Subject: Snake-arm rover for our rubble hall

We run a search-and-rescue training hall. Our instructors need to look into voids where no person can go, so we want a small rover: a snake arm with a tip camera, on a four-wheel model-truck base. We will build two a year ourselves.

The arm needs 14 driven axes, which our control software expects, each rated 4.5 N·m with its joint straight. It must reach 650 mm from its first joint, pass straight through a 50 mm hole, and bend 50° in any direction at each joint. An axis should cross its full range in 6 s. For looking over walls, it should hold the arm out straight at 45° from upright.

Ready to run, the rover may weigh 11 kg and must stand within 600 by 500 mm, wheels straight and arm upright. It must clear 40 mm debris, keep its wheels down where one side is 50 mm higher, reach 1.5 m/s on a level floor, and climb a 1 in 10 ramp. The driver needs a second camera on the deck that looks 80° to either side and 25° up and down. The hall is dry but dusty.

It must carry our computer (116 × 88 × 29 mm), video server (88 × 52 × 32 mm) and radio (44 × 34 × 18 mm), with their lamps visible. Power comes from our 7.2 V packs (25 × 135 × 47 mm, 350 g, XT60 plugs). The arm runs on 14.4 V.

One stop button must cut all drives. The arm may then sink, but no faster than 10°/s. It must know its joint angles at power-up, wherever it lies. Packs must change without tools, and an arm joint must come apart without soldering.

We are a small machining and sheet-metal workshop with one fitter. We have no moulds or stamping dies, and our everyday small cutter leaves 1.25 mm inside corners.

---

**What the arm's own weight asks**

The arm carries only its camera, so its own weight is the load. I estimate 0.225 kg a link and 0.07 kg for the head. Seven links 96 mm long and a 48 mm head reach 7 × 96 + 48 = 720 mm.

- Whole arm level, about the first pivot: 1.575 × 9.81 × 0.336 + 0.07 × 9.81 × 0.696 = 5.7 N·m.
- Six links and the head level, about one joint: 1.35 × 9.81 × 0.288 + 0.07 × 9.81 × 0.60 = 4.2 N·m, inside the 4.5 N·m rating.

So one joint can lift everything beyond the first link, but the base joint cannot hold the whole arm level.

**Choices that set the layout**

| Choice | Option | At the brief's limits | Result |
|---|---|---|---|
| Links | 14 links, one axis each | One drive is 78 mm from pulley to crank pin, so the arm is 1,090 mm long. At half a link's mass each, it asks over 8 N·m | Lost |
| | 7 links, two drives each | 720 mm, 5.7 N·m | Chosen |
| Joint drive | Gears on the pivot | 4.5 N·m from a 38 mN·m gearhead needs another 118:1 before losses, twice in a 38.7 mm bore | Lost |
| | Tendons from the base | 28 tendons. 14 pulling 306 N put 4.3 kN on the first joint | Lost |
| | Ball screw on a crank | 2π × 14.7 / 1 = 92:1 in one step | Chosen |
| Turning | Skid steering | 0.8 × 88 N × 0.185 / 0.155 = 84 N of thrust, against 69 N peak | Lost |
| | Steered wheels on both axles | Wheels roll through the turn | Chosen |

The arm stands 9 mm inside one axle line. The tyre then uses up 90 mm of its reach over that end; from mid-deck it would be 266 mm. Even a level arm leaves the truck stable: 5.7 N·m against about 7.4 × 9.81 × 0.185 = 13 N·m over the end.

**Two axes in one cross**

Both pivots of a link are parallel, and the next link is turned a quarter turn. Between them sits a cross with four pivots in one plane, so each joint between two links bends in any direction. With 14 drives, the first and the last cross each have one driven axis, and a fork locks the other. The tubes are 41.7 mm across. The stop horns of the crosses reach 22 mm from the centre, so the arm needs a 44 mm hole.

**From motor to joint**

- Rated thrust is 4.5 / 0.0147 = 306 N. The screw needs 306 × 1 / 2π = 49 mN·m, which a 2:1 belt makes 24 mN·m at the gearhead before losses. The gearhead gives 38.
- The stroke is 2 × 14.7 × sin 55° = 24.1 mm. At 8,900 / 16.58 / 2 = 268 rpm that takes 5.4 s.
- Disc springs preloaded to 600 N sit behind the thrust bearing and yield under a blow. They start to give at 600 × 0.0147 = 8.8 N·m and go flat at 714 N, which softens blows on the screw (700 N) and the bearing (1,100 N static). A blow that flattens them overloads the screw, so the worst one must be worked out and, if need be, a stronger screw fitted.
- The drive must swing up to 3.6° either way as the crank turns. Two spring-steel leaves do this without play. Their 0.55 mm blades bend over 12.3 mm: 206,000 × 0.55 × 0.063 / (2 × 12.3) = 290 MPa. The rated thrust makes that about 430, and 600 N makes it 590; the strip's grade must be chosen for fatigue at those stresses.

The price of a crank is that torque falls with the cosine of the angle, to 2.6 N·m at 55°.

**Ten wires instead of eighty-four**

Fourteen motors with encoders, wired one by one, would bring 84 wires through the first joint. Instead, a drive board sits on each side of every cross between two links, and ten bus wires run through each link. The two boards plug together through the cross, so a joint parts without soldering. A Hall sensor on each board reads a magnet in the link's ear and gives the angle at power-up. A relay on each board shorts the motor when its supply goes, so the arm sinks slowly. The wires lie in bows at each joint, with a guard between them and the belt.

**A truck that follows the ground**

Each axle has a 540 motor, 6:1 and 5:1 spur stages and a differential. At 7,500 rpm the 162 mm tyres run 7,500 / 30 / 60 × π × 0.162 = 2.1 m/s. Rated torque of 0.8 N·m an axle gives 2 × 0.8 / 0.081 = 20 N. The ramp asks 8.8 N, plus 4.4 N of rolling drag at an assumed 5 %.

Rigidly mounted axles would lift a wheel on a 50 mm step. Four ball-ended stays let each axle rise and roll, and the dampers' stroke of 16 mm up and 5 mm down allows 12° of roll: 310 × sin 12° = 64 mm between its wheels. At peak drive the lower stays carry 46 N each.

One servo steers each axle, with 2 N·m peak. Its sprung saver gives way when a wheel is struck. Two more servos pan and tilt the deck camera, at 0.65 N·m rated; that load is small.

**Supply**

Two packs in series feed the arm, computer and cameras; a third feeds the wheels and servos. Fourteen arm motors draw 14 × 0.4 = 5.6 A behind a 10 A fuse. The stop button switches off a transistor in the arm's motor supply, and opens the speed controllers' on-off leads. A transistor that fails shorted would leave its drives live, so the button also opens two relays: one on the power board for the arm, and one under the deck in the speed controllers' battery lead. Stalled, the two wheel motors draw 2 × 12 = 24 A, and their relay is rated 40. The electronics sit in a clear acrylic case.

**Pieces, for two rovers a year without moulds**

| Pieces | Material | Process and what it asks |
|---|---|---|
| Link tubes, pedestal, head | 6061 | Turned, then ears milled |
| Crosses, spiders, brackets | 7075 | Milled, spiders turned first; R1.25 inside corners in the outlines of crosses |
| Clevises, pivot pins | 42CrMo4 | Milled or turned; small sections at 600 N |
| Leaves | Spring steel | Strip; blade milled thin, and its edges milled so that no laser-cut edge bends |
| Snubber housings, caps | Stainless 303, brass | Turned, fine threads |
| Gear cases, axle beams, knuckles, end beams, cross members | 6061 | Milled from plate |
| Gears | 42CrMo4, brass, 7075 | Turned and hobbed |
| Stays; rims | 7075; 6061 | Turned |
| Deck, steering arms, track rods | 6061 plate | Laser-cut flat, tapped or reamed |
| Frame sides, trays, camera brackets | 5052 sheet | Laser-cut; bent ones at R2.5 |
| Case; covers and guards | Acrylic; ABS | Laser-cut |

Motors, screws, bearings, belts, differentials, jointed shafts, dampers, tyres, rod ends, servos and cameras are bought. The hub bearings are sealed against dust.

**Building it and opening it again**

1. Build each drive, hang two on a spider, and slide them into a tube.
2. Solder each link's boards in the open. Stack links and crosses from the pedestal up; each pivot pin is locked by a dowel and a set screw.
3. Bolt the frame round the battery bay. Bolt the arm and the deck camera to the deck, then the deck to the frame, and add the electronics.
4. Hang the axles and fit the wheels.
5. Slide the packs in through the frame's side, plug them in and strap them.

An arm joint opens with a key, a pin punch and an M2 screw to draw the pivot pins.

**Check against the brief**

| Target | Verdict |
|---|---|
| 14 axes, 4.5 N·m straight | Met by calculation, 24 / (0.9 × 0.95) = 28 mN·m of 38 with usual screw and belt losses |
| Reach 650 mm | Met, 720 |
| 50 mm hole | Met, 44 with the arm straight |
| 50° any way at each joint | Met between links, 55°; **missed** at the base and the head, which bend in one plane only |
| Full range in 6 s | Met by calculation, 5.4 s |
| Straight arm held at 45° | **Missed**: 5.7 sin θ = 4.5 cos θ at 38° |
| 11 kg | About 9 kg by estimate; to be weighed |
| 600 × 500 mm | Met, 532 × 415 |
| 40 mm clearance | Not shown: 45.5 under the gear case and about 42 under the belly's screw heads with the suspension fully compressed, but the tyres' squash comes off both. It must be measured; over 2 mm asks for firmer tyre inserts |
| 50 mm between wheels | Travel met, 64; wheel grip to be tested |
| 1.5 m/s; 1 in 10 | Met by calculation, 2.1 × (1 − 4.4 / 69) = 2.0 m/s against the drag; 13 N of 20 |
| Deck camera 80° and 25° | Met, 90° and 30° |
| Customer's units and packs, 14.4 V | Met: all fit at the brief's sizes, the tallest unit taking 33 of the case's 37 mm; lamps show through the clear lid; 2 × 7.2 = 14.4 V |
| Stop cuts all drives | Met, a relay opens each motor supply even if a transistor fails shorted |
| Sinks below 10°/s | To be tested; estimate under 5 |
| Angles at power-up | Provided; to be tested |
| Packs without tools, joint without soldering | Met: strap and plugs open by hand, and the boards unplug. The bay is 136 mm for 135 mm packs, whose spread must be measured |
| Dusty hall | **Missed**: the arm's joints are open, and so are the case's vents and cable notches |
| Two a year, no moulds or stamping dies | Met, but the brackets' 1.3 mm reliefs and 1.8 mm slots, the rims' 2.05 mm slots, the pivot pins' 0.8 mm slots and the leaves' R0.76 roots need smaller cutters than the everyday one |

**What I accept**

- Sharing a 45° lean between the first two parallel axes asks about 3.5 N·m of the first, against 4.5 × cos 22.5° = 4.2. The controller must keep the weight near the base in this way.
- The arm has no brakes, so it is not held after a stop.
- With the other axis of a cross beyond about 33°, the tube rims meet before the stops. The controller must keep each pair within a 55° cone.
- Steep rubble is beyond 20 N of steady thrust.

**What must change**

- The rims of a joint can close on a finger with 8.8 / 0.021 = 419 N before the disc springs give. A label on the case's lid warns people to keep their hands off the arm until the stop is pressed and the arm lies still, but it guards no one. Hard overlapping rings must cover the gap at every bend and still pass the 50 mm hole.

- Link 7's outer drive must move to the pedestal and turn the first cross's locked axis, with the head fixed to link 7: 7 × 2 = 14 axes. The pedestal grows, so tipping has to be worked out again.
- For the 45° hold, both base drives must give 5.7 / 0.0147 = 388 N, or 31 mN·m of the gearhead's 38 before losses and 36 with them. If a test shows too little left, they need stronger motors.
- The joints are open to dust. A taut sleeve must cover each, thin enough for the 50 mm hole, and its drag has to be tested. It gives under a finger, so it cannot replace the hard rings. The case's openings need filter mats, and its heat then has to be tested.

I have yet to put these four changes into the model that follows, and all four hold up its release.

design.py (build123d, millimetres) builds the pieces and their assembly, and ends with product, the parts list, where each made piece names the folder of its shop programs. Its other words: bodies: what moves as one, the first standing still; joins: how the copies of a body hold; joints: a tree, each at 0 in the pose drawn; stops: copies that meet at the end of a range; loops: pins that close a linkage; couples: gears, screws, belts and cables; rolls: how it runs on the floor; springs: their two ends; cables: drawn only; order: each copy with the way it comes from, and how far; show: about six seconds of the product at work; along: threaded on before the wire is fixed; yearly: how many are made in a year; spec: the ratings, loads, sizes and flows of such a product; drives: what moves each axis; tools: tool points with their payload. Part 1 of 4:

FILE: design.py
"""Search and rescue rover: a 14-axis snake arm with a tip camera on a four-wheel model truck."""

import math
from collections import defaultdict

from build123d import *


LINKS = 7
POSE = [2, 7, -32, -29, -9, -21, -12, -9, 16, 20, 12, 3, -18, -5]  # axes 1 to 14, from straight
ARM_Y, ARM_Z, ARM_ROLL = -176, 203, 35  # first pivot, and the pedestal's turn on the deck
ARM_RANGE = 55  # each axis alone; the two of one cross together stay within a cone of that angle
STOP_ANGLE = 56  # there the flanks of a link's ear meet the horns of its cross
REACH = [12, 10, 18, 18, -8, -8, -20, -20, 0, 0, 18, 18, 0, 0]
PEER = [-12, -10, 22, 20, 14, 14, -22, -20, -26, -26, -20, -20, 35, 40]

# Link tube
LINK_D, LINK_PITCH = 41.7, 96
LINK_BORE = 38.7
EAR_R, EAR_FILLET = 4, 3.5
SHOULDER, NOTCH = 11, 13.5  # how far the wall stands back from the pivot, beside the ears and between them
RAMP = (10, 14)  # where the shoulder falls to the notch
SERVICE_D, COVER_D, COVER_T = 24, 23.4, 0.5  # a hole each side, and the black cover that lies in it
MAGNET_D, MAGNET_L, MAGNET_AT = 3, 1.5, 8.5  # in one ear at each end, so far from the pivot; the board on the cross reads the joint's angle from it

# Cross and its pivots
CRANK = 14.7
CROSS_T, CROSS_ARM, CROSS_REACH, CROSS_HUB, CROSS_HOLE = 6, 8.2, 18.55, 19, 11
STOP_HEAD, STOP_HORN, STOP_R = (12.5, 18.1), (8.3, 11), 22  # the head along its arm, each horn across it, and the horns' reach
BOSS_D, BOSS_H, BOSS_AT, BOARD_PEG = 3.6, 1, 9, 2.1  # each board sits on two pegged bosses, and its mate draws it on to them
SOLDER_ROOM, SOLDER_ROOM_X = (6.8, 15.2, 1), 7.9  # a pocket under the board's solder joints, which leaves them 2 mm
PIVOT_D, PIVOT_L, PIVOT_NOSE, PIVOT_SLOT, PULL_THREAD, SET_SCREW_L = 3.5, 9, (2.6, 0.9), (0.8, 0.5), 6.3, 4
CRANK_PIN_D, CRANK_PIN_L, LOCK_PIN_L, LOCK_HOLE = 2, 14, 20, 2.2  # m6 dowels, a push fit in H7 holes over the width of an arm
BUSH_D, BUSH_L, BUSH_FLANGE, BUSH_FLANGE_T = 4.5, 2.2, 6, 0.5
CORNER, DRILL_POINT = 1.25, 118  # the radius that the small cutter leaves, and the angle at the end of a blind hole
LEAD_IN = 0.3
PRESS, RUN = 0.02, 0.03  # interference of a press fit and play of a running or bonded fit, on the diameter

# Drive board and the connector through the cross
BOARD_L, BOARD_W, BOARD_T, BOARD_R = 36, 23, 1, 18.2
BOARD_NOTCH_W, BOARD_NOTCH_Y = 14, 5.5
PLUG_D, PLUG_PITCH, PLUG_NOSE, BUS_PLUG_D, BUS_PLUG_L = 10, 2, (8.6, 2.5), 13, 4
BUS_PAD_Y, BUS_PITCH, LEAD_PAD_Y, PAD_PITCH = -6.8, 1.3, -9.8, 1.6
BUS_NETS = "SCL SDA +14V +14V GND GND return +7V VIDEO VGND".split()
BUS_PADS = [(k - (len(BUS_NETS) - 1) / 2) * BUS_PITCH for k in range(len(BUS_NETS))]
POWER_WIRE, SIGNAL_WIRE = 0.9, 0.6  # single fine-stranded PTFE wires of 0.25 and 0.08 mm2; the motors' supply takes two each way
MOTOR_LEADS = [(POWER_WIRE, "red", -0.5 * PAD_PITCH), (POWER_WIRE, "black", 0.5 * PAD_PITCH), (SIGNAL_WIRE, "grey", 2 * PAD_PITCH)]  # diameter, colour and pad: the motor's two, and the encoder's ribbon
BUS_LEADS = [(POWER_WIRE if net in ("+14V", "GND") else SIGNAL_WIRE, "red" if net[0] == "+" else "black", x) for net, x in zip(BUS_NETS, BUS_PADS)]
# At each joint 40 mm of the bus leads and 29 of the motor's lie free, in bows of three diameters' radius or more: how far a bow runs on straight from
# its start and from its potting, and the points that draw it aside in its link, each with its shift at the full range
BUS_BOW = (4.5, 9.5, [((-0.5, 3, 19.5), (-4.5, 1, -1)), ((-6.5, 15.5, 28), (-2.5, 3, -4.5)), ((-18, 6, 40), (-8.5, 8.5, 4.5))])
MOTOR_BOW = (11.5, 7, [((3, 3, 43.5), (-0.5, 6.5, 4)), ((1, 1.5, 35), (-1.5, 9, 0))])
POTTING, POTTING_Y = (13.4, 6, 2), -8.2  # a bead of silicone over the roots of all leads

# Spider that carries both actuators of a link
SPIDER_D, SPIDER_L, SPIDER_HOLE = 38.65, 10, 5
SPIDER_SCREW_ANGLE, SPIDER_SCREW_Z = 48, 3
MOTOR_WAY, MOTOR_WAY_Y, MOTOR_SWING = 13.6, 0.75, 2.2
NUT_WAY, NUT_WAY_Y, NUT_WAY_R = 13.8, 4.3, 6.4
CABLE_BUSH_L = 28

# Flexure leaves
# They are flat at the middle of their swing of 3.4 degrees either way: 300 MPa at its ends, 430 with the rated thrust and 590 at 600 N
LEAF_T, LEAF_W, LEAF_X, LEAF_Y = 0.55, 6, 10.8, 11
TAB_T, TAB_W, TAB_ROOT, WAIST_R = 1.21, 6.4, 0.76, 2.8  # the tabs at the ends keep the strip's thickness, so that no bending reaches the holes
LEAF_Z, LEAF_ARM, LEAF_END, LEAF_SWING = -11.6, 9.4, 2.5, (-3.6, 3.7)  # middle of the leaf; from there to each screw; each tab's reach from its screw
LEAF_HOLE, PEG_D, PEG_H, SEAT_END = 3, 2.99, 1.1, 1  # pegs on spider and bracket take the thrust, and the screws only keep the leaves on them

# Actuator, along the ball screw from the middle of its bracket
BRACKET_T, BRACKET_RING = 4, 15
BRACKET_WING, WING_ROOT = 1.8, 7  # the free wing sweeps into the ring round the other actuator's gearmotor
TAB_RELIEF_D, TAB_RELIEF_X, TAB_RELIEF_DEPTH = 1.3, 7.95, 0.2  # each seat runs out in a relief, so that the leaf's tab lies flat
LEAF_THREAD, LEAF_PILOT = 3.6, 4.3  # the blind hole for the leaf's screw on the motor's side
BELT_SPAN, BELT_ANGLE, BELT_TAKE_UP, MOTOR_PAD = 15.4, -42, 0.3, 2  # the motor slides so far either way in its slots, and is clamped with the belt taut
MOTOR_D, GEARHEAD_L, MOTOR_L, ENCODER_L = 13, 20, 25, 7
MOTOR_PILOT, MOTOR_PCD, MOTOR_SHAFT = 6, 9.5, 3
HOUSING_D, HOUSING_BORE, HOUSING_THROAT = 14.6, 12.5, 10.05
SPIGOT_THREAD, CAP_THREAD, FINE, RELIEF = 13, 13, 0.5, 1.1
SEAT_Z, WASHER_D, WASHER_T, STACK_L, CAP_T, CAP_BORE, SLEEVE_NUT = 3.8, 12, 1.2, 5.5, 2, 8.1, 8
DISC_D, DISC_BORE, DISC_T = 12.2, 6.2, 0.38  # coned 0.49: the force rises all the way, from 600 N as fitted to 714 N flat
THRUST_D, THRUST_W, THRUST_Z, THRUST_INNER, SLEEVE_D, SLEEVE_BORE = 10, 4, 3.1, 5.2, 6, 4.2
THRUST_PROUD = 0.3  # the inner ring stands out, so that the screw's nut stays clear of the outer one
STEADY_D, STEADY_SEAT = 4, 4.7  # a bush in the sleeve's mouth bears the screw's neck, and takes the leaves' moment off the ball row
SCREW_D, SCREW_LEAD, SCREW_START, SCREW_TIP, JOURNAL_D, TAIL_D, THIN_NUT = 6, 1, 14.4, 48.5, 3, 2.4, 1.5
NUT_D, NUT_L, NUT_NOSE, NUT_NOSE_L = 11, 8.5, 8, 3.5
CLEVIS_L, CLEVIS_W, CLEVIS_GAP, CLEVIS_EYE, CLEVIS_BACK, CLEVIS_ROOT = 33.5, 13, 8.6, 2.75, 1, 1.65
CLEVIS_BEVEL, CLEVIS_BEVEL_Z = 1.2, 26  # the legs' inner edges clear the next link's ear when both axes of a cross are bent
BELT_PITCH, BELT_W, BELT_TEETH, BELT_Z, BELT_LAND, BELT_BACK = 1.5, 5, 42, -5.9, 0.23, 0.33  # six teeth in mesh; it pulls 11 N at the rated torque
SCREW_TEETH, MOTOR_TEETH, PULLEY_W, PULLEY_DISH = 28, 14, 5.7, (10.4, 1.9)  # the next link's ear dips into the dish at full bend
GUARD_T, GUARD_L, GUARD_TONGUE = 0.5, 19, 9  # a wall between the belt and the bus leads

# Pedestal and head
FOOT_D, FOOT_T = 54, 3
FOOT_SPIGOT, FOOT_PCD, END_FLOOR = 12, 26, 16  # END_FLOOR: from the pivot to the floor of pedestal and head
BUS_SLOT, RIBBON_WAYS, RIBBON_PITCH = (12, 6), 7, 1.3
BUS_BORE = 16
HEAD_L = 48
HEAD_WALL, HEAD_HOLE, WINDOW_D, WINDOW_T, TIP_CAMERA, TIP_CAMERA_HOLES = 4, 7, 39.8, 2, 22, 16
TIP_CAMERA_L, TIP_LENS, TIP_LENS_L, TIP_LAMP_D, TIP_LAMP_L = 8, 14, 16, 34, 9  # the ring light sits on the lens, and its collar meets the window
FORK_W, FORK_SLOT = 6, 4

# Wheels
TRACK, WHEELBASE = 310, 370
TYRE_D, TYRE_W, LUG_H, LUGS, LUG_W, LUG_SWEEP = 162, 105, 4, 28, 6, 26
RIM_D, RIM_LIP, RIM_W, RIM_BORE = 68, 73, 92, 64.5
RIM_DISC, RIM_DISC_T, RIM_BOSS_D = -7, 3, 15  # outer face of the disc from the wheel's middle

# Gear case, in the axle's frame: x across, y toward the middle of the truck
FAST_M, PINION_TEETH, IDLER_TEETH = 0.6, 12, 72
SLOW_M, RING_TEETH, SHIFT, BACKLASH = 0.8, 60, 0.3, 0.06
IDLER_ANGLE, CAN_ANGLE, CASE_EAR_ANGLES = 60, -15, (270, 130, 45)
DIFF_SEAT, LAY_SEAT, END_FLOAT = 18.985, 8.99, 0.2  # light press fits for bearings 6800 and 684, between which each shaft floats
CASE_HALF, CASE_ROOM, CASE_WALL, CASE_LIP, CASE_EAR = 21, 15, 3, 1.5, 4.5
ROOM_R = (26.5, 24, 16.5)  # round the differential, the idler and the motor
RING_X, RING_W, RING_BORE, RING_PCD = -11, 6, 16, 22
IDLER_X, IDLER_W, IDLER_SEAT = 8, 5, 7
CAN_D, CAN_L, CAN_BOSS, CAN_SHAFT, CAN_SCREWS = 35.8, 50, 13, 3.175, 25  # 540 can motor

# Axle beam, knuckle and steering
BEAM_H, BEAM_W, BEAM_FLANGE, BEAM_SCREW_Y, BEAM_BORE, BEAM_JAW = 22, 16, 36, 13.5, 8.5, 4
KINGPIN_X, KINGPIN_D, KINGPIN_L, KINGPIN_WASHER = 110, 4, 4, 0.5
KNUCKLE_W, KNUCKLE_BACK, KNUCKLE_L, KNUCKLE_H, KNUCKLE_POST = 18, 8.5, 27, 43.4, 8
ARM_SCREW_Y, STEER_PIN, TIE_PIN = 4.5, (-14, -25), (-21, 28)  # the tie rod's arms aim at the truck's middle: the inner wheel turns 25 degrees and the outer 17
STUB_D, DRIVE_PIN_X, DRIVE_PIN_L, DRIVE_SLOT, SHAFT_D = 6, 29.6, 10, 2.05, 5
HUB_SEAT, HUB_BEARING_W, HUB_FLANGE, HUB_SPACER_D = 13, 5, 1.1, 8  # H7 for two F686; the wheel nut clamps their inner rings on a spacer, and the outer rings float
PLATE, ROD_W = 3.42, 8
STEER_SERVO, HORN_PIN, STEER_RANGE, SERVO_PLATE_SCREW = (10, -42), (-5, 17), (-39, 23), 34  # the servo's two ends give the same lock either way
SAVER_D, SAVER_END, SAVER_FLOOR, SPLINE_END = 15, 24, 1.5, 16

# Standard servo
SERVO_L, SERVO_W, SERVO_EARS, SERVO_EAR_T, SERVO_AXIS = 40.4, 20, 54.5, 2.5, 10.1
SERVO_UP, SERVO_DOWN, SERVO_HOLES, SERVO_SPLINE, SERVO_HORN, DISC_PCD = 10, 26.7, (49.5, 10), 5.9, 16.6, 14

# Suspension
DAMPER_TOP, DAMPER_FOOT, BALL_STAND = (34, 146), 76, 8.5
DAMPER_D, DAMPER_BALL = 11, 6.8
SPRING_D, SPRING_WIRE, SPRING_FROM, SPRING_L = 14, 1.4, 20, 47
BUMP, DROOP, GLAND, PISTON = 16, 5, 5, 3  # the dampers' stroke from the ride height, which lets an axle roll 12 degrees
STAY_X, STAY_PIVOT, STAY_PIVOT_Z = 58, 110, -8  # two lower stays run along the truck
UPPER_STAY, UPPER_PIVOT_X, LEDGE = (7, 66, 22), 42, (12, 10)  # two upper stays meet under a ledge of the gear case and hold the axle sideways
STAY_D, STAY_THREAD, STAY_PITCH, STAY_THREAD_L = 6, 4, 0.7, 9
END_BALL, END_STAND, END_TOP, END_EYE, END_W, END_L = 7.9, 6, 4.5, 11.5, 4, 18  # rod ends

# Frame and deck
DECK_W, DECK_L, DECK_UNDER, DECK_T = 154, 430, 162, 3.04
DECK_CORNER, DECK_SCREW, DECK_WASHER = (66, 207), (62, 182), (9, 0.8)
SHEET, BEND_R = 2.28, 2.5
CLINCH_HOLE, CLINCH_H = 4.2, 1.5  # self-clinching nuts and standoffs M3
FRAME_X, FRAME_L, FRAME_FLANGE, FRAME_RAIL, FRAME_KEEL = 52, 400, 18, 143, 62
HATCH, HATCH_SILL, FRAME_SLOT, FRAME_SLOT_AT = (138, 52), 4, (50, 20), (62, 137)  # the packs go in and out sideways
MEMBER_T, MEMBER_TOP, MEMBER_POST, MEMBER_SILL, MEMBER_SCREW_Z = 14, 97, 17, 11, 84
MAIN_SWITCH, MAIN_SWITCH_AT = (28, 18, 20), (-20, 140)
END_BEAM_T, END_BEAM_H, END_DROP = 14, 19, (56, 122)
END_DROP_T = 5  # the gear case rises behind it
TOWER_SCREWS, TOWER_SCREW_Z = (11, 21), 127
PACK, CRADLE_SCREW_X = (25, 135, 47), 22  # 7.2 V stick packs and their tray
STRAP_W, STRAP_T = 20, 1.2
PACK_SOCKET, PACK_SOCKET_FLANGE, PACK_SOCKET_SCREWS = (8.2, 15.8, 16), (12, 34, 3), 27  # XT60, one for each pack
PACK_SOCKET_Y, PACK_SOCKET_Z, PACK_PLUG_L, PACK_PLUG_DEPTH = (0, 14, 28), 138, 16, 7.5  # in the frame's side over the hatch

# Electronics case
TRAY_W, TRAY_L, TRAY_Y, TRAY_STANDOFF, TRAY_SCREWS = 258, 166, -26, 10, (-90, 40)
BOX_W, BOX_L, BOX_H, ACRYLIC = 216, 160, 37, 3
RAIL, RAIL_T, RAIL_L, RAIL_SCREW, RAIL_SCREW_AT = 12, 2, 156, 60, 7.5
COMPUTER, COMPUTER_AT = (116, 88, 29), (46, -58)
SERVER, SERVER_AT = (88, 52, 32), (59, 23)
RADIO, RADIO_AT = (44, 34, 18), (-78, 30)
CONTROLLER, CONTROLLER_Y, AMPLIFIER = (36, 28, 16), 100, (44, 18, 10)  # speed controllers
WHEEL_RELAY, WHEEL_RELAY_AT = (28, 42, 28), (35, 66)  # under the deck, with its leads toward the battery sockets
ARM_RELAY, ARM_RELAY_AT = (19, 15.5, 15.5), (-2, -16)  # on the power board
LABEL, LABEL_AT = (56, 28, 0.3), (-50, -86)  # on the case's lid, over the power board, where it hides no unit's lamps
GREEN_PLUG, GREEN_PLUG_X = (16, 22, 13), 94
LEAD_CLIP, LEAD_CLIP_WAY, LEAD_CLIP_AT = (14, 10, 5), (3.4, 1.7), (86, -100)  # under the tray; it keeps the plug's leads clear of the tyre at full bump and lock
SIGNAL_TERMINAL, SIGNAL_TERMINAL_AT = (14, 8, 6), (13, 16)  # in the computer's face
SERVICE_PORTS, COMPUTER_SCREWS, SERVER_LAMPS = [(-14, 24, 26, 3), (30, 12, 16, 8)], [(43, -4), (54, -4)], [(-22, 11), (-18, 11)]  # card slot and console, used with the case off
PLUGS = {"Network plug": (11.7, 8, 28, 13), "Lead plug": (10, 5, 12, 6), "Servo plug": (16, 8, 14, 6)}  # width, height, length, and depth in the socket; the first is RJ45
SOCKETS = {  # unit, plug, the bearing of the unit's face, and the place along and up that face
    "computer": ("Computer", "Network plug", 90, 48, 8), "servos": ("Computer", "Servo plug", 90, 47, 21), "control": ("Computer", "Lead plug", 180, 4, 23),
    "radio 1": ("Radio", "Network plug", 0, -8, 8), "radio 2": ("Radio", "Network plug", 0, 8, 8), "radio supply": ("Radio", "Lead plug", 270, -10, 8),
    "server": ("Video server", "Network plug", 180, -15, 8), "server supply": ("Video server", "Lead plug", 180, 1, 20),
    "tip video": ("Video server", "Lead plug", 180, 14, 20), "deck video": ("Video server", "Lead plug", 90, -35, 8)}
POWER_BOARD, POWER_BOARD_AT, POWER_SCREWS, POWER_STANDOFF = (80, 76, 1.6), (-60, -60), (72, 68), 8
LID_POSTS, LID_POST_D = [(-26, -18), (-26, 23)], 7  # on the power board
TRAY_HOLE, TRAY_HOLE_AT, STOP_AT, STOP_L = 20, (-34, -11), (-62, 0), 24
STOP_SOCKET, STOP_SOCKET_AT = (13, 8, 10), (-97, -6)  # on the tray; the switch's lead reaches it with the case lifted clear
TERMINALS, TERMINAL_Y, TERMINAL_PITCH = {"arm": -24, "stop": -8, "computer": 8, "battery": 24}, 32, 5.08  # on the power board
HEADERS = {"bus": (27, 8), "control": (30, -4), "video": (32, -14), "radio": (32, -23), "server": (20, -23), "relay": (33, 20)}

# Deck camera
PAN_Y, STAND_H, STAND_W, STAND_L, STAND_FOOT, STAND_SCREW = 140, 29.5, 42, 64, 18, (33, 22)
TILT_Z, TILT_POSE, YOKE_W, YOKE_SPAN, YOKE_TOP = 246, -22, 32, 58, 14
YOKE_TAIL, SHELF_X, SHELF_Z, SHELF_W = (60, -25), 19, 7, 15  # the far wall runs on as a shelf for the video amplifier
TILT_H, TILT_WEB, TILT_TAIL = 30, -30, 41
EYE_BODY, EYE_L, EYE_LENS, EYE_HOLES, LAMP_D = 32, 16, 16, 18, 42
PAN_POSE, PAN_RANGE, TILT_RANGE = 90, 90, 30

# Sizes that follow from the above
AXLE_Z, DECK_TOP = TYRE_D / 2, DECK_UNDER + DECK_T
TRAY_TOP, POWER_LIFT = DECK_TOP + TRAY_STANDOFF, POWER_STANDOFF - SHEET
BOARD_Z = CROSS_T / 2 + BOSS_H
BUSH_X = CROSS_REACH + 0.05
PIVOT_DEPTH = CROSS_REACH - (BUSH_X + BUSH_L - PIVOT_L) - 0.2  # the pin's nose seats in the drill's point
LEAF_SEAT = LEAF_Y - LEAF_T / 2
TAB_TOP = TAB_T - LEAF_T / 2
SCREW_R, MOTOR_R = [n * BELT_PITCH / (2 * math.pi) for n in (SCREW_TEETH, MOTOR_TEETH)]
BELT_LEAN = math.asin((SCREW_R - MOTOR_R) / BELT_SPAN)
CAP_Z = SEAT_Z + 2 * WASHER_T + STACK_L
HOUSING_END = CAP_Z + CAP_T
TAIL_Z, PULLEY_Z, INNER_Z = BELT_Z - PULLEY_W / 2 + PULLEY_DISH[1], BELT_Z + PULLEY_W / 2, THRUST_Z - THRUST_W - THRUST_PROUD
HUB_START, HUB_END = KNUCKLE_BACK - HUB_FLANGE, KNUCKLE_L + HUB_FLANGE + END_FLOAT
HUB_SPACER_L = HUB_END - HUB_START - 2 * HUB_BEARING_W
RIM_BOSS = KINGPIN_X + HUB_END - TRACK / 2
RIM_SLOT = KINGPIN_X + DRIVE_PIN_X + 1.5 - TRACK / 2
DAMPER_L = math.hypot(DAMPER_FOOT - DAMPER_TOP[0], DAMPER_TOP[1] - AXLE_Z)
DAMPER_Y = (WHEELBASE - DECK_L) / 2 - DECK_T - BALL_STAND
PIVOT_Y = WHEELBASE / 2 - STAY_PIVOT
TILT_NEAR, TILT_FAR = SERVO_HORN - YOKE_SPAN / 2, YOKE_SPAN / 2 - 0.4 - CLINCH_H
BASE, TOP = (Align.CENTER, Align.CENTER, Align.MIN), (Align.CENTER, Align.CENTER, Align.MAX)
SIDES = (1, -1)


def polar(r, angle, centre=(0, 0)):
    return centre[0] + r * math.cos(math.radians(angle)), centre[1] + r * math.sin(math.radians(angle))


IDLER_AT = polar(SLOW_M * (PINION_TEETH + RING_TEETH) / 2, IDLER_ANGLE)
CAN_AT = polar(FAST_M * (PINION_TEETH + IDLER_TEETH) / 2, CAN_ANGLE, IDLER_AT)
SHAFTS = [(0, 0), IDLER_AT, CAN_AT]
CASE_EARS = [polar(r + CASE_WALL + 1.5, angle, centre) for r, angle, centre in zip(ROOM_R, CASE_EAR_ANGLES, SHAFTS)]
CAN_HOLES = [polar(s * CAN_SCREWS / 2, CAN_ANGLE + 90, CAN_AT) for s in SIDES]
MOTOR_X, MOTOR_Y = polar(BELT_SPAN, BELT_ANGLE)
MOTOR_SLOTS = Pos(MOTOR_X, MOTOR_Y) * Rot(0, 0, BELT_ANGLE)
GUARD_AT = Rot(0, 0, BELT_ANGLE + math.degrees(BELT_LEAN)) * Pos(0, -BRACKET_RING / 2)  # the bracket's straight edge, with x along the belt's inner run
SERVO_MID = SERVO_AXIS - SERVO_L / 2
EAR_HOLES = [(SERVO_MID + i * SERVO_HOLES[0] / 2, j * SERVO_HOLES[1] / 2) for i in SIDES for j in SIDES]
DISC_HOLES = [polar(DISC_PCD / 2, 45 + 90 * k) for k in range(4)]
DRAG_L, TIE_L = KINGPIN_X + STEER_PIN[0] - STEER_SERVO[0] - HORN_PIN[0], 2 * (KINGPIN_X + TIE_PIN[0])
STAY_BALLS = {"Stay": ((FRAME_X + SHEET + END_STAND, STAY_PIVOT, STAY_PIVOT_Z), (STAY_X, 0, -BEAM_H / 2 - END_STAND)),
              "Upper stay": ((UPPER_PIVOT_X, STAY_PIVOT, MEMBER_TOP + END_STAND - AXLE_Z), UPPER_STAY)}  # on the frame and on the axle
SPIDER_SCREWS = [Pos(0, 0, j * SPIDER_SCREW_Z) * Rot(0, 0, j * (90 - i * (90 - SPIDER_SCREW_ANGLE))) * Rot(0, 90, 0) for j in SIDES for i in SIDES]
PIVOT_MOUTHS = [Rot(0, 0, 90 * k) * Pos(CROSS_REACH, 0, 0) * Rot(0, 90, 0) for k in range(4)]
DOWEL_MOUTHS = [Rot(0, 0, 90 * k) * Pos(side, CRANK, 0) * Rot(0, 90, 0) for k, side in enumerate([CROSS_ARM / 2] * 2 + [STOP_HORN[1]] * 2)]
DOWEL_EXITS = [mouth * Pos(0, 0, -2 * STOP_HORN[1]) * Rot(180, 0, 0) for mouth in DOWEL_MOUTHS[2:]]
MAGNET_SEATS = [Pos(LINK_D / 2, 0, s * (LINK_PITCH / 2 - MAGNET_AT)) * Rot(0, 90, 0) for s in SIDES]
ON_DECK = Pos(0, ARM_Y, 0) * Rot(0, 0, ARM_ROLL + 180)
FOOT_HOLES = [polar(FOOT_PCD / 2, 45 + 90 * k) for k in range(4)]
STAND_HOLES = [(i * STAND_SCREW[0], PAN_Y - SERVO_MID + j * STAND_SCREW[1]) for i in SIDES for j in SIDES]
TRAY_HOLES = [(s * DECK_SCREW[0], y) for s in SIDES for y in TRAY_SCREWS]
RAIL_HOLES = [(i * (BOX_W / 2 + RAIL_SCREW_AT), TRAY_Y + j * RAIL_SCREW) for i in SIDES for j in SIDES]
POWER_HOLES = [(i * POWER_SCREWS[0] / 2, j * POWER_SCREWS[1] / 2) for i in SIDES for j in SIDES]
UNITS = {"Computer": (COMPUTER, COMPUTER_AT), "Video server": (SERVER, SERVER_AT), "Radio": (RADIO, RADIO_AT)}
UNIT_HOLES = [(at[0] + s * size[0] / 3, at[1]) for size, at in UNITS.values() for s in SIDES]


# Sketches and features that several pieces share

def turned(*points):
    """Half section (radius, z) of a round piece."""
    with BuildSketch(Plane.XZ, mode=Mode.PRIVATE) as section:
        Polygon(*points, align=None)
    return section.sketch


def ring(outer, inner, z0, z1):
    return turned((inner / 2, z0), (outer / 2, z0), (outer / 2, z1), (inner / 2, z1))


def rounded(*corners):
    """Polygon of corners (x, y) or (x, y, radius)."""
    with BuildSketch(mode=Mode.PRIVATE) as outline:
        Polygon(*[c[:2] for c in corners], align=None)
        for corner in corners:
            if len(corner) == 3:
                fillet(outline.vertices().sort_by_distance((*corner[:2], 0))[0], corner[2])
    face = outline.face()
    return face if face.normal_at().Z > 0 else -face


def bent(points, t, r):
    """Section of a strip t thick whose middle line runs through points, bent at inside radius r."""
    points, left, right = [Vector(p) for p in points], [], []
    ways = [(b - a).normalized() for a, b in zip(points, points[1:])]
    for p, a, b in zip(points, ways[:1] + ways, ways + ways[-1:]):
        out, turn = Vector(-a.Y - b.Y, a.X + b.X) * (t / 2 / (1 + a.dot(b))), a.cross(b).Z
        for side, sign in ((left, 1), (right, -1)):
            q = p + out * sign
            side.append((q.X, q.Y) if abs(turn) < 1e-9 else (q.X, q.Y, r if turn * sign > 0 else r + t))
    return rounded(*right, *left[::-1])


def round_hull(*circles):
    """Outline stretched round circles (centre, radius), given anticlockwise."""
    ways = [math.degrees(math.atan2(b[1] - a[1], b[0] - a[0]) - math.acos((r - s) / math.dist(a, b))) for (a, r), (b, s) in zip(circles, circles[1:] + circles[:1])]
    edges = []
    for k, (centre, r) in enumerate(circles):
        start, end, (ahead, s) = ways[k - 1], ways[k], circles[(k + 1) % len(circles)]
        edges.append(Edge.make_three_point_arc(*[polar(r, a, centre) for a in (start, start + (end - start) % 360 / 2, end)]))
        edges.append(Edge.make_line(polar(r, end, centre), polar(s, end, ahead)))
    return Face(Wire(edges))


def involute(module, teeth, shift):
    """Outline of a 20 degree spur gear with a tooth on +x."""
    pitch, pressure = module * teeth / 2, math.radians(20)
    base, tip, root = pitch * math.cos(pressure), pitch + module * (1 + shift), pitch - module * (1.25 - shift)
    half = (module * (math.pi / 2 + 2 * shift * math.tan(pressure)) - BACKLASH) / (2 * pitch) + math.tan(pressure) - pressure
    low, edges = max(base, root), []
    flank = [(r, math.degrees(half - math.tan(math.acos(base / r)) + math.acos(base / r))) for r in (low, (low + tip) / 2, tip)]
    for k in range(teeth):
        up, down = [[polar(r, 360 * k / teeth + s * a) for r, a in flank] for s in (-1, 1)]
        gap = [down[0], polar(root, 360 * k / teeth + flank[0][1]), polar(root, 360 * (k + 1) / teeth - flank[0][1]), polar(low, 360 * (k + 1) / teeth - flank[0][1])]
        edges += [Edge.make_three_point_arc(*up), Edge.make_line(up[-1], down[-1]), Edge.make_three_point_arc(*down[::-1])]
        edges += [Edge.make_line(a, b) for a, b in zip(gap, gap[1:]) if math.dist(a, b) > 1e-6]
    return Face(Wire(edges))


def flatted(d, flat):
    """Section of a shaft or bore with a flat on +x."""
    with BuildSketch(mode=Mode.PRIVATE) as section:
        Circle(d / 2)
        with Locations((d - flat, 0)):
            Rectangle(d, d, mode=Mode.SUBTRACT)
    return section.sketch


def keyed(width, height):
    """Section of a plug that fits only one way round."""
    half = [(width / 2, -height / 2), (width / 2, (height - width / 1.5) / 2), (width / 6, height / 2)]
    return rounded(*half, *[(-x, y) for x, y in half[::-1]])


def hollow_corners(sketch):
    """The inside corners of an outline, which a cutter leaves round."""
    face = sketch.face()
    return ShapeList(v for v in face.outer_wire().vertices() if sum(face.is_inside(Vector(v) + (*polar(0.1, 10 * k + 3), 0)) for k in range(36)) > 20)


def ear_cut():
    """What is cut from a tube's end, seen along the pivot at the origin; the tube lies below."""
    flank = math.tan(math.radians(STOP_ANGLE))  # it points at the pivot, so that it lies flat on the horn
    half = [(EAR_R, 0), (EAR_R, -EAR_R * flank, EAR_FILLET), (SHOULDER / flank, -SHOULDER, EAR_FILLET), (RAMP[0], -SHOULDER, 2), (RAMP[1], -NOTCH, EAR_FILLET), (LINK_D, -NOTCH), (LINK_D, 2 * EAR_R)]
    with BuildSketch(Plane.YZ, mode=Mode.PRIVATE) as cut:
        add(rounded(*half, *[(-c[0], *c[1:]) for c in half[::-1]]))
        Circle(EAR_R, mode=Mode.SUBTRACT)
    return cut.sketch


def drill(d, depth, *places):
    """Holes that run down the z of each place."""
    with Locations(*places):
        Cylinder(d / 2, depth, align=TOP, mode=Mode.SUBTRACT)


def countersink(d, head, depth, *places):
    with Locations(*places):
        CounterSinkHole(d / 2, head / 2, depth, 90)


def lead_in(d, *places):
    """Chamfers the mouths of bores that run down the z of each place."""
    with Locations(*places):
        Cone(d / 2 - LEAD_IN, d / 2 + LEAD_IN, 2 * LEAD_IN, align=TOP, mode=Mode.SUBTRACT)


def pegs(*places):
    """Pegs for the flexure leaves, which stand up the z of each place."""
    with Locations(*places):
        Cylinder(PEG_D / 2, PEG_H, align=BASE)


def facing(point, way):
    """The place at point whose z looks along way."""
    return Plane(origin=point, z_dir=way).location


# The arm

def make_link_tube():
    with BuildPart() as tube:
        revolve(ring(LINK_D, LINK_BORE, -LINK_PITCH / 2 - EAR_R, LINK_PITCH / 2 + EAR_R), Axis.Z)
        for turn in (0, 180):
            end = Rot(turn, 0, 0) * Pos(0, 0, LINK_PITCH / 2)
            extrude(end * ear_cut(), LINK_D, both=True, mode=Mode.SUBTRACT)
            drill(BUSH_D, 2 * LINK_D, end * facing((LINK_D, 0, 0), (1, 0, 0)))
        drill(SERVICE_D, 2 * LINK_D, facing((0, LINK_D, 0), (0, 1, 0)))
        drill(MAGNET_D + 0.1, 2 * MAGNET_L, *MAGNET_SEATS)
        countersink(2.2, 4.6, 3, *[p * Pos(0, 0, LINK_D / 2) for p in SPIDER_SCREWS])
    return tube.part


def make_service_cover():
    with BuildPart() as cover:
        revolve(ring(LINK_BORE + 2 * COVER_T, LINK_BORE, -COVER_D, COVER_D), Axis.Z)
        with BuildSketch(Plane.XZ):
            Circle(COVER_D / 2)
        extrude(amount=-LINK_D, mode=Mode.INTERSECT)
    return cover.part


def make_spider():
    r, face = SPIDER_D / 2, SPIDER_L / 2
    with BuildPart() as spider:
        with BuildSketch():
            Circle(r)
            Circle(SPIDER_HOLE / 2, mode=Mode.SUBTRACT)
            with PolarLocations(0, 2):
                with Locations((MOTOR_X - MOTOR_WAY / 2 - BELT_TAKE_UP / 2, MOTOR_WAY_Y)):
                    RectangleRounded(LINK_D, MOTOR_WAY + MOTOR_SWING, MOTOR_WAY / 2, align=(Align.MIN, Align.CENTER), mode=Mode.SUBTRACT)
                with Locations((0, NUT_WAY_Y)):
                    RectangleRounded(NUT_WAY, LINK_D, NUT_WAY_R, align=(Align.CENTER, Align.MIN), mode=Mode.SUBTRACT)
        extrude(amount=face, both=True)
        revolve(turned((r - LEAD_IN, face), (r + LEAD_IN, face), (r + LEAD_IN, face - 2 * LEAD_IN)), Axis.Z, mode=Mode.SUBTRACT)  # leads the tube on
        for turn in (0, 180):
            end = Rot(turn, 0, 0)
            with Locations(end * Pos(0, LEAF_SEAT, SEAT_END)):  # seat of two flexure leaves
                Box(LINK_D, LINK_D / 2, SPIDER_L, align=(Align.CENTER, Align.MIN, Align.MAX), mode=Mode.SUBTRACT)
            seats = [end * facing((s * LEAF_X, LEAF_SEAT, LEAF_Z + LEAF_ARM), (0, 1, 0)) for s in SIDES]
            pegs(*seats)
            drill(2, LEAF_SEAT, *[seat * Pos(0, 0, PEG_H) for seat in seats])
        drill(2, 5, *[p * Pos(0, 0, r) for p in SPIDER_SCREWS])
    return spider.part


def make_flexure():
    reach, blade, under = LEAF_ARM + LEAF_END, LEAF_ARM - LEAF_END, -LEAF_T / 2
    with BuildPart() as leaf:
        with BuildSketch(Plane.YZ):
            with Locations((under, 0)):
                Rectangle(TAB_T, 2 * reach, align=(Align.MIN, Align.CENTER))
            with Locations((-under, 0)):
                RectangleRounded(2 * TAB_T, 2 * blade, TAB_ROOT, align=(Align.MIN, Align.CENTER), mode=Mode.SUBTRACT)
        extrude(amount=TAB_W / 2, both=True)
        with BuildSketch(Plane.XZ):  # the blade's edges are milled, so that no laser-cut edge bends
            with Locations(*[(s * (LEAF_W / 2 + WAIST_R), 0) for s in SIDES]):
                SlotCenterToCenter(2 * (blade - TAB_ROOT), 2 * WAIST_R, rotation=90)
        extrude(amount=TAB_T, both=True, mode=Mode.SUBTRACT)
        drill(LEAF_HOLE, TAB_T, *[facing((0, TAB_TOP, s * LEAF_ARM), (0, 1, 0)) for s in SIDES])
    return leaf.part


def make_bracket():
    tip, seat, travel = LEAF_X + TAB_W / 2, -LEAF_T / 2, 2 * BELT_TAKE_UP
    with BuildPart() as bracket:
        with BuildSketch() as outline:
            Circle(BRACKET_RING / 2)
            with Locations((0, seat)):
                Rectangle(2 * tip, BRACKET_WING, align=(Align.CENTER, Align.MAX))
            with Locations(MOTOR_SLOTS):
                SlotCenterToCenter(travel, MOTOR_D)
            edge = [tuple((GUARD_AT * Pos(x, 0)).position)[:2] for x in (0, BELT_SPAN)]
            add(rounded((0, seat), *edge, (tip, MOTOR_Y), (tip, seat)))
            fillet([v for v in hollow_corners(outline) if v.Y < seat - 1 and v.X > 0], CORNER)
            fillet([v for v in hollow_corners(outline) if v.Y < seat - 1 and v.X < 0], WING_ROOT)
            with Locations(*[(s * TAB_RELIEF_X, seat - TAB_RELIEF_DEPTH) for s in SIDES]):
                Circle(TAB_RELIEF_D / 2, align=(Align.CENTER, Align.MIN), mode=Mode.SUBTRACT)
        extrude(amount=BRACKET_T / 2, both=True)
        for s in SIDES:  # the motor goes on either face
            with BuildSketch(Plane.XY.offset(s * MOTOR_PAD / 2)):
                with Locations(MOTOR_SLOTS):
                    SlotCenterToCenter(travel, MOTOR_D + 0.4)
            extrude(amount=s * BRACKET_T, mode=Mode.SUBTRACT)
        with BuildSketch():  # slots for the gearhead's pilot and its two screws, in line with the belt
            with Locations(MOTOR_SLOTS):
                SlotCenterToCenter(travel, MOTOR_PILOT + 0.1)
                SlotCenterToCenter(MOTOR_PCD + travel, 1.8)
        extrude(amount=BRACKET_T, both=True, mode=Mode.SUBTRACT)
        pegs(*[facing((s * LEAF_X, seat, 0), (0, 1, 0)) for s in SIDES])
        drill(SPIGOT_THREAD, BRACKET_T, (0, 0, BRACKET_T / 2))
        drill(2, BRACKET_WING + PEG_H + 1, facing((-LEAF_X, seat + PEG_H, 0), (0, 1, 0)))
        for d, depth in ((2, LEAF_THREAD), (1.6, LEAF_PILOT)):
            drill(d, depth, facing((LEAF_X, seat + PEG_H, 0), (0, 1, 0)))
    return bracket.part


def make_belt_guard():
    """Its tongue is bonded to the bracket's edge, and y runs along the screw."""
    face, edge = BRACKET_T / 2, BELT_Z - PULLEY_W / 2
    with BuildPart() as guard:
        with BuildSketch():
            add(rounded((0, face), (0, edge, 1), (GUARD_L, edge, 2), (GUARD_L, -face - 0.2, 1), (GUARD_TONGUE, -face - 0.2), (GUARD_TONGUE, face)))
        extrude(amount=GUARD_T / 2, both=True)
    return guard.part


def make_snubber_housing():
    face, spigot, body, thread = BRACKET_T / 2, SPIGOT_THREAD / 2, HOUSING_D / 2, CAP_THREAD / 2
    with BuildPart() as housing:
        revolve(turned((HOUSING_THROAT / 2, -face), (spigot - 0.3, -face), (spigot, 0.3 - face), (spigot, face - RELIEF), (spigot - 0.4, face - RELIEF), (spigot - 0.4, face),
                       (body, face), (body, HOUSING_END - 0.2), (body - 0.2, HOUSING_END), (thread, HOUSING_END), (thread, CAP_Z - 1), (HOUSING_BORE / 2, CAP_Z - 1),
                       (HOUSING_BORE / 2, SEAT_Z), (HOUSING_THROAT / 2, SEAT_Z)), Axis.Z)
    return housing.part


def make_preload_cap():
    with BuildPart() as cap:
        revolve(ring(CAP_THREAD, CAP_BORE, 0, CAP_T), Axis.Z)
        chamfer(cap.edges().group_by(Axis.Z)[0].sort_by(SortBy.RADIUS)[-1], 0.3)
        drill(1, CAP_T, *[(s * (CAP_THREAD + CAP_BORE - 0.6) / 4, 0, CAP_T) for s in SIDES])  # for a pin spanner
    return cap.part


def make_clevis():
    r, root = NUT_D / 2, NUT_NOSE_L + CLEVIS_ROOT + 0.1
    with BuildSketch() as collar:
        Circle(r)
        with Locations((0, -CLEVIS_BACK)):
            Rectangle(CLEVIS_W, CLEVIS_BACK + CLEVIS_EYE, align=(Align.CENTER, Align.MIN))
        fillet(hollow_corners(collar), CORNER)
    with BuildPart() as clevis:
        with BuildSketch(Plane.YZ):
            add(rounded((-r - 1, 0), (r + 1, 0), (r + 1, NUT_NOSE_L), (CLEVIS_EYE, NUT_NOSE_L, CLEVIS_ROOT), (CLEVIS_EYE, CLEVIS_L), (-CLEVIS_EYE, CLEVIS_L), (-CLEVIS_EYE, CLEVIS_L - 1, 1),
                        (-CLEVIS_BACK, CLEVIS_L - 4, 3), (-CLEVIS_BACK, NUT_NOSE_L, CLEVIS_ROOT), (-r - 1, NUT_NOSE_L)))
            with Locations((0, CLEVIS_L)):
                Circle(CLEVIS_EYE)
        extrude(amount=CLEVIS_W / 2, both=True)
        with BuildSketch():
            Circle(CLEVIS_W)
            add(collar.sketch, mode=Mode.SUBTRACT)
        extrude(amount=root, mode=Mode.SUBTRACT)
        with BuildSketch(Plane.XZ):
            with Locations((0, NUT_NOSE_L)):
                RectangleRounded(CLEVIS_GAP, 2 * CLEVIS_L, CLEVIS_ROOT, align=(Align.CENTER, Align.MIN))
        extrude(amount=NUT_D, both=True, mode=Mode.SUBTRACT)
        with BuildSketch(Plane.XZ.offset(-CLEVIS_EYE)):
            SlotCenterPoint((0, CLEVIS_L), (0, CLEVIS_BEVEL_Z), CLEVIS_GAP + 2 * CLEVIS_BEVEL)
        extrude(amount=2 * CLEVIS_BEVEL, taper=45, mode=Mode.SUBTRACT)
        drill(NUT_NOSE, root, (0, 0, root))
        drill(CRANK_PIN_D + RUN, CLEVIS_W, facing((CLEVIS_W / 2, 0, CLEVIS_L), (1, 0, 0)))
        lead_in(CRANK_PIN_D + RUN, *[facing((s * CLEVIS_W / 2, 0, CLEVIS_L), (s, 0, 0)) for s in SIDES])
    return clevis.part


def make_cross():
    """The link below pivots about x, pulls at +y and stops on the horns at +x; the link above pivots about y, pulls at -x and stops at -y."""
    (neck, back), (gap, wide) = STOP_HEAD, STOP_HORN
    head = [(0, 0), (0, -wide), (back, -wide), (back, -gap), (CROSS_REACH, -BUSH_FLANGE / 2), (CROSS_REACH, BUSH_FLANGE / 2), (back, gap), (back, wide), (neck, wide, 1), (neck, CROSS_ARM / 2), (0, CROSS_ARM / 2)]
    with BuildSketch() as outline:
        with PolarLocations(CROSS_REACH / 2, 2, 90, 180):
            RectangleRounded(CROSS_REACH, CROSS_ARM, 1)
        with Locations(*[(STOP_R / 2 + back / 2, s * (gap + wide) / 2) for s in SIDES]):
            Rectangle(STOP_R - back, wide - gap)
        Circle(CROSS_HUB / 2)
        add([rounded(*head), rounded(*[(-c[1], -c[0], *c[2:]) for c in head])])
        Circle(STOP_R, mode=Mode.INTERSECT)
        fillet(hollow_corners(outline), CORNER)
        Circle(CROSS_HOLE / 2, mode=Mode.SUBTRACT)
    with BuildPart() as cross:
        for face in (Plane.XY, Plane((0, 0, 0), (0, -1, 0), (0, 0, -1))):
            extrude(face * outline.sketch, CROSS_T / 2, dir=face.z_dir)
            for d, top in ((BOSS_D, BOARD_Z), (BOARD_PEG, BOARD_Z + BOARD_T)):
                with BuildSketch(face):
                    with Locations((0, BOSS_AT), (0, -BOSS_AT)):
                        Circle(d / 2)
                extrude(amount=top)
            with BuildSketch(face.offset(CROSS_T / 2)):
                with Locations((SOLDER_ROOM_X, 0)):
                    RectangleRounded(*SOLDER_ROOM[:2], CORNER)
            extrude(amount=-SOLDER_ROOM[2], mode=Mode.SUBTRACT)
        chamfer([edge for edge in cross.edges() if abs(edge.center().Z) > BOARD_Z + BOARD_T / 2 + 0.1], LEAD_IN)
        drill(PIVOT_D, PIVOT_DEPTH, *PIVOT_MOUTHS)
        with Locations(*[mouth * Pos(0, 0, -PIVOT_DEPTH) for mouth in PIVOT_MOUTHS]):
            Cone(0, PIVOT_D / 2, PIVOT_D / 2 / math.tan(math.radians(DRILL_POINT / 2)), align=TOP, mode=Mode.SUBTRACT)
        drill(CRANK_PIN_D, 2 * wide, *DOWEL_MOUTHS)
        drill(LOCK_HOLE, wide - CROSS_ARM / 2, *DOWEL_MOUTHS[2:], *DOWEL_EXITS)
        lead_in(PIVOT_D, *PIVOT_MOUTHS)
        lead_in(CRANK_PIN_D, *DOWEL_MOUTHS[:2])
    return cross.part


def make_pivot_pin():
    """Its outer end is z = 0. Pushed home and turned by its slot, it lines up with the dowel that locks it, and a set screw in its thread clamps that dowel.
    With both out, an M2 screw draws it."""
    r = (PIVOT_D - RUN) / 2
    with BuildPart() as pin:
        revolve(turned((0, -PIVOT_L), (PIVOT_NOSE[0] / 2, -PIVOT_L), (r, PIVOT_NOSE[1] - PIVOT_L), (r, 0), (0, 0)), Axis.Z)
        drill(2, PULL_THREAD, (0, 0, 0))
        Box(PIVOT_D, *PIVOT_SLOT, align=TOP, mode=Mode.SUBTRACT)
        drill(LOCK_HOLE, PIVOT_D, facing((PIVOT_D / 2, 0, CRANK - BUSH_X - BUSH_L), (1, 0, 0)))
    return pin.part


def make_bush(inside, outside):
    bore, seat = inside / 2, outside / 2
    with BuildPart() as bush:
        revolve(turned((bore, 0), (BUSH_FLANGE / 2 - LEAD_IN, 0), (BUSH_FLANGE / 2, LEAD_IN), (BUSH_FLANGE / 2, BUSH_FLANGE_T), (seat, BUSH_FLANGE_T),
                       (seat, BUSH_L - 0.2), (seat - 0.2, BUSH_L), (bore, BUSH_L)), Axis.Z)
    return bush.part


def make_pivot_bush():
    return make_bush(PIVOT_D, BUSH_D + PRESS)


def make_steady_bush():
    """Bonded, so that it does not swell the thin threaded sleeve."""
    return make_bush(STEADY_D, STEADY_SEAT - RUN)


def make_drive_board():
    with BuildPart() as board:
        with BuildSketch():
            Rectangle(BOARD_L, BOARD_W)
            Circle(BOARD_R, mode=Mode.INTERSECT)
            with Locations((0, BOARD_NOTCH_Y)):  # the clevis swings through here
                RectangleRounded(BOARD_NOTCH_W, BOARD_W, 1, align=(Align.CENTER, Align.MIN), mode=Mode.SUBTRACT)
        extrude(amount=BOARD_T)
        drill(2.2, BOARD_T, *[(s * BOSS_AT, 0, BOARD_T) for s in SIDES])
    return board.part

def make_pedestal():
    """Its pivot is the origin."""
    deck, r = DECK_TOP - ARM_Z, LINK_D / 2
    with BuildPart() as pedestal:
        revolve(turned((0, deck - 2), (FOOT_SPIGOT / 2 - 0.35, deck - 2), (FOOT_SPIGOT / 2 - 0.05, deck - 1.7), (FOOT_SPIGOT / 2 - 0.05, deck), (FOOT_D / 2, deck), (FOOT_D / 2, deck + FOOT_T - 0.5),
                       (FOOT_D / 2 - 0.5, deck + FOOT_T), (r, deck + FOOT_T), (r, EAR_R), (LINK_BORE / 2, EAR_R), (LINK_BORE / 2, -END_FLOOR), (0, -END_FLOOR)), Axis.Z)
        extrude(ear_cut(), LINK_D, both=True, mode=Mode.SUBTRACT)
        drill(BUSH_D, 2 * LINK_D, facing((LINK_D, 0, 0), (1, 0, 0)))
        drill(BUS_BORE, -END_FLOOR - deck - FOOT_T, (0, 0, -END_FLOOR))  # the bus comes up here
        with BuildSketch(Plane.YZ):
            with Locations((0, deck + FOOT_T + 1 + BUS_SLOT[1] / 2)):
                SlotOverall(*BUS_SLOT)
        extrude(amount=r, mode=Mode.SUBTRACT)
        drill(3, r, facing((-r, 0, deck + FOOT_T + 1 + BUS_SLOT[1] / 2), (-1, 0, 0)))
        drill(4, 10, *[facing((x, y, deck), (0, 0, -1)) for x, y in FOOT_HOLES])
        drill(3.2, ARM_Z, (0, CRANK, -END_FLOOR))
        drill(6, -END_FLOOR - deck - HEAD_WALL, facing((0, CRANK, deck), (0, 0, -1)))
    return pedestal.part


def make_head():
    """Its pivot is the origin, and the camera looks along -z."""
    r, bore, front = LINK_D / 2, LINK_BORE / 2, -END_FLOOR - HEAD_WALL
    with BuildPart() as head:
        revolve(turned((HEAD_HOLE / 2, -END_FLOOR), (bore, -END_FLOOR), (bore, EAR_R), (r, EAR_R), (r, 0.3 - HEAD_L), (r - 0.3, -HEAD_L), (WINDOW_D / 2 + 0.1, -HEAD_L),
                       (WINDOW_D / 2 + 0.1, WINDOW_T - HEAD_L), (bore - 0.5, WINDOW_T - HEAD_L), (bore - 0.5, front), (HEAD_HOLE / 2, front)), Axis.Z)
        extrude(ear_cut(), LINK_D, both=True, mode=Mode.SUBTRACT)
        drill(BUSH_D, 2 * LINK_D, facing((LINK_D, 0, 0), (1, 0, 0)))
        drill(3.2, HEAD_WALL, (0, CRANK, -END_FLOOR))
        drill(2.2, HEAD_WALL, *[(s * TIP_CAMERA_HOLES / 2, 0, -END_FLOOR) for s in SIDES])
    return head.part


def make_lock_fork():
    """Holds the spare axis of the first and the last cross."""
    with BuildPart() as fork:
        with BuildSketch(Plane.YZ):
            Circle(FORK_W / 2)
            Rectangle(FORK_W, END_FLOOR, align=(Align.CENTER, Align.MAX))
        extrude(amount=CLEVIS_W / 2, both=True)
        with Locations((0, 0, -FORK_SLOT)):
            Box(CLEVIS_GAP, FORK_W, END_FLOOR, align=BASE, mode=Mode.SUBTRACT)
        drill(CRANK_PIN_D + RUN, CLEVIS_W, facing((CLEVIS_W / 2, 0, 0), (1, 0, 0)))
        lead_in(CRANK_PIN_D + RUN, *[facing((s * CLEVIS_W / 2, 0, 0), (s, 0, 0)) for s in SIDES])
        drill(3, 8.5, facing((0, 0, -END_FLOOR), (0, 0, -1)))
    return fork.part


def make_window():
    with BuildPart() as window:
        Cylinder(WINDOW_D / 2, WINDOW_T, align=BASE)
    return window.part


# Bought parts of the arm

def make_gearmotor():
    """The gearhead's face is z = 0."""
    r, motor, encoder = MOTOR_D / 2, GEARHEAD_L, GEARHEAD_L + MOTOR_L
    with BuildPart() as case:
        revolve(turned((MOTOR_SHAFT / 2 + RUN, -1.5), (MOTOR_PILOT / 2, -1.5), (MOTOR_PILOT / 2, 0), (r, 0), (r, motor - 0.3), (r - 0.3, motor), (r, motor + 0.3), (r, encoder - 0.3), (r - 0.3, encoder),
                       (r, encoder + 0.3), (r, encoder + ENCODER_L - 0.5), (r - 0.5, encoder + ENCODER_L), (0, encoder + ENCODER_L), (0, 6), (MOTOR_SHAFT / 2 + RUN, 6)), Axis.Z)
        drill(1.6, 3, *[facing((s * MOTOR_PCD / 2, 0, 0), (0, 0, -1)) for s in SIDES])
    return case.part


def make_gearmotor_shaft():
    with BuildPart() as shaft:
        extrude(Plane.XY.offset(PULLEY_Z) * flatted(MOTOR_SHAFT, 0.3), -PULLEY_W)
        revolve(ring(MOTOR_SHAFT, 0, PULLEY_Z, MOTOR_PAD / 2 + 5.95), Axis.Z)
    return shaft.part


def make_pulley(teeth, shaft, flanges):
    """The flanged one is dished on its outer face."""
    r = teeth * BELT_PITCH / (2 * math.pi) - BELT_LAND - 0.02
    with BuildPart() as pulley:
        with BuildSketch():
            Circle(r)
            with PolarLocations(r - 0.1, teeth):
                Circle(0.46, mode=Mode.SUBTRACT)
        extrude(amount=PULLEY_W / 2, both=True)
        if flanges:
            for s in SIDES:
                revolve(ring(2 * r + 1, 0, s * (BELT_W / 2 + 0.05), s * PULLEY_W / 2), Axis.Z)
            drill(*PULLEY_DISH, facing((0, 0, -PULLEY_W / 2), (0, 0, -1)))
        extrude(flatted(shaft + 0.02, 0.3), PULLEY_W, both=True, mode=Mode.SUBTRACT)
    return pulley.part


def make_belt():
    """Round the screw's pulley at the origin and the motor's on +x."""
    wrap, run = SCREW_R * (math.pi / 2 + BELT_LEAN), BELT_SPAN * math.cos(BELT_LEAN)

    def tooth(s, inward=BELT_LAND + 0.1):
        if s < wrap:
            return polar(SCREW_R - inward, 180 - math.degrees(s / SCREW_R))
        if s < wrap + run:
            return polar(s - wrap, -math.degrees(BELT_LEAN), polar(SCREW_R - inward, 90 - math.degrees(BELT_LEAN)))
        return polar(MOTOR_R - inward, 90 - math.degrees(BELT_LEAN + (s - wrap - run) / MOTOR_R), (BELT_SPAN, 0))

    half = [tooth(k * BELT_PITCH) for k in range(BELT_TEETH // 2 + 1)]
    with BuildPart() as belt:
        with BuildSketch():
            add(round_hull(((0, 0), SCREW_R + BELT_BACK), ((BELT_SPAN, 0), MOTOR_R + BELT_BACK)))
            add(round_hull(((0, 0), SCREW_R - BELT_LAND), ((BELT_SPAN, 0), MOTOR_R - BELT_LAND)), mode=Mode.SUBTRACT)
            with Locations(*half, *[(x, -y) for x, y in half[1:-1]]):
                Circle(0.41)
        extrude(amount=BELT_W / 2, both=True)
    return belt.part


def make_ball_screw():
    neck = (STEADY_D - RUN) / 2
    with BuildPart() as screw:
        extrude(Plane.XY.offset(TAIL_Z) * flatted(TAIL_D, 0.3), PULLEY_Z - TAIL_Z)
        revolve(turned((0, PULLEY_Z), (JOURNAL_D / 2, PULLEY_Z), (JOURNAL_D / 2, THRUST_Z), (neck, THRUST_Z), (neck, SCREW_START),
                       (SCREW_D / 2, SCREW_START), (SCREW_D / 2, SCREW_TIP - LEAD_IN), (SCREW_D / 2 - LEAD_IN, SCREW_TIP), (0, SCREW_TIP)), Axis.Z)
    return screw.part


def make_ball_nut():
    """The shoulder under its threaded nose is z = 0."""
    bore = SCREW_D / 2 + RUN
    with BuildPart() as nut:
        revolve(turned((bore, -NUT_L), (NUT_D / 2 - 0.3, -NUT_L), (NUT_D / 2, 0.3 - NUT_L), (NUT_D / 2, 0), (NUT_NOSE / 2, 0), (NUT_NOSE / 2, NUT_NOSE_L), (bore, NUT_NOSE_L)), Axis.Z)
    return nut.part


def make_thrust_bearing_outer():
    """Its outer ring runs on as the sleeve that carries the disc springs."""
    face, bore = THRUST_Z - THRUST_W, THRUST_INNER / 2 + RUN
    with BuildPart() as outer:
        revolve(turned((bore, face), (THRUST_D / 2, face), (THRUST_D / 2, SEAT_Z), (SLEEVE_D / 2, SEAT_Z), (SLEEVE_D / 2, HOUSING_END), (SLEEVE_BORE / 2, HOUSING_END),
                       (SLEEVE_BORE / 2, THRUST_Z + 0.1), (bore, THRUST_Z + 0.1)), Axis.Z)
        drill(STEADY_SEAT, BUSH_L - BUSH_FLANGE_T + 0.1, (0, 0, HOUSING_END))
    return outer.part


def make_disc_springs():
    """Four opposed packs of three nested discs, as preloaded; the outermost bear on their inner edges."""
    pack, r0, r1 = STACK_L / 4, DISC_BORE / 2, DISC_D / 2
    cone = pack - 3 * DISC_T
    inside, outside = [(r0, 0)], [(r1, cone)]
    for k in range(4):
        for side, r, way, start in ((inside, r0, 1, k * pack + cone * (k % 2)), (outside, r1, -1, k * pack + cone * (1 - k % 2))):
            for n in (1, 2):
                side += [(r, start + n * DISC_T - 0.08), (r + way * 0.15, start + n * DISC_T), (r, start + n * DISC_T + 0.08)]
        if k < 3:
            (inside if k % 2 == 0 else outside).extend([(r, (k + 1) * pack + dz) for r, dz in zip((r0, r1 - 0.4, r0) if k % 2 == 0 else (r1, r0 + 0.4, r1), (-cone, 0, cone))])
    with BuildPart() as stack:
        revolve(turned((r0 + 0.3, 0), *inside, (r0, STACK_L), (r0 + 0.3, STACK_L), (r1, STACK_L - cone), *outside[::-1]), Axis.Z)
    return stack.part


def make_slotted_nut():
    with BuildPart() as nut:
        revolve(ring(SLEEVE_NUT, SLEEVE_D, 0, CAP_T), Axis.Z)
        with Locations((0, 0, CAP_T)):
            Box(SLEEVE_NUT, 1, 0.8, align=TOP, mode=Mode.SUBTRACT)
    return nut.part


def make_cross_connector():
    """The socket half; its board lies toward +z, and the middle of the cross is z = 0."""
    r, (nose, depth) = PLUG_D / 2, PLUG_NOSE
    with BuildPart() as socket:
        revolve(turned((0, BOARD_Z), (r, BOARD_Z), (r, 0.4), (r - LEAD_IN, 0.1), (nose / 2, 0.1), (nose / 2, depth + 0.2), (0, depth + 0.2)), Axis.Z)
    return socket.part


def make_connector_pins():
    r, nose, depth = PLUG_D / 2, (PLUG_NOSE[0] + PRESS) / 2, PLUG_NOSE[1]
    with BuildPart() as pins:
        revolve(turned((0, BOARD_Z), (r, BOARD_Z), (r, 0.4), (r - LEAD_IN, 0.1), (nose, 0.1), (nose, LEAD_IN - depth), (nose - LEAD_IN, -depth), (0, -depth)), Axis.Z)
    return pins.part


def make_bus_plug():
    """A hood that stands in for a board: it holds one half of the connector, and bears on the cross's face."""
    r, bore, face, back = BUS_PLUG_D / 2, (PLUG_D + RUN) / 2, CROSS_T / 2, BOARD_Z + BUS_PLUG_L
    with BuildPart() as hood:
        revolve(turned((0, BOARD_Z), (bore, BOARD_Z), (bore, face), (r, face), (r, back - 1), (r - 1, back), (0, back)), Axis.Z)
    return hood.part
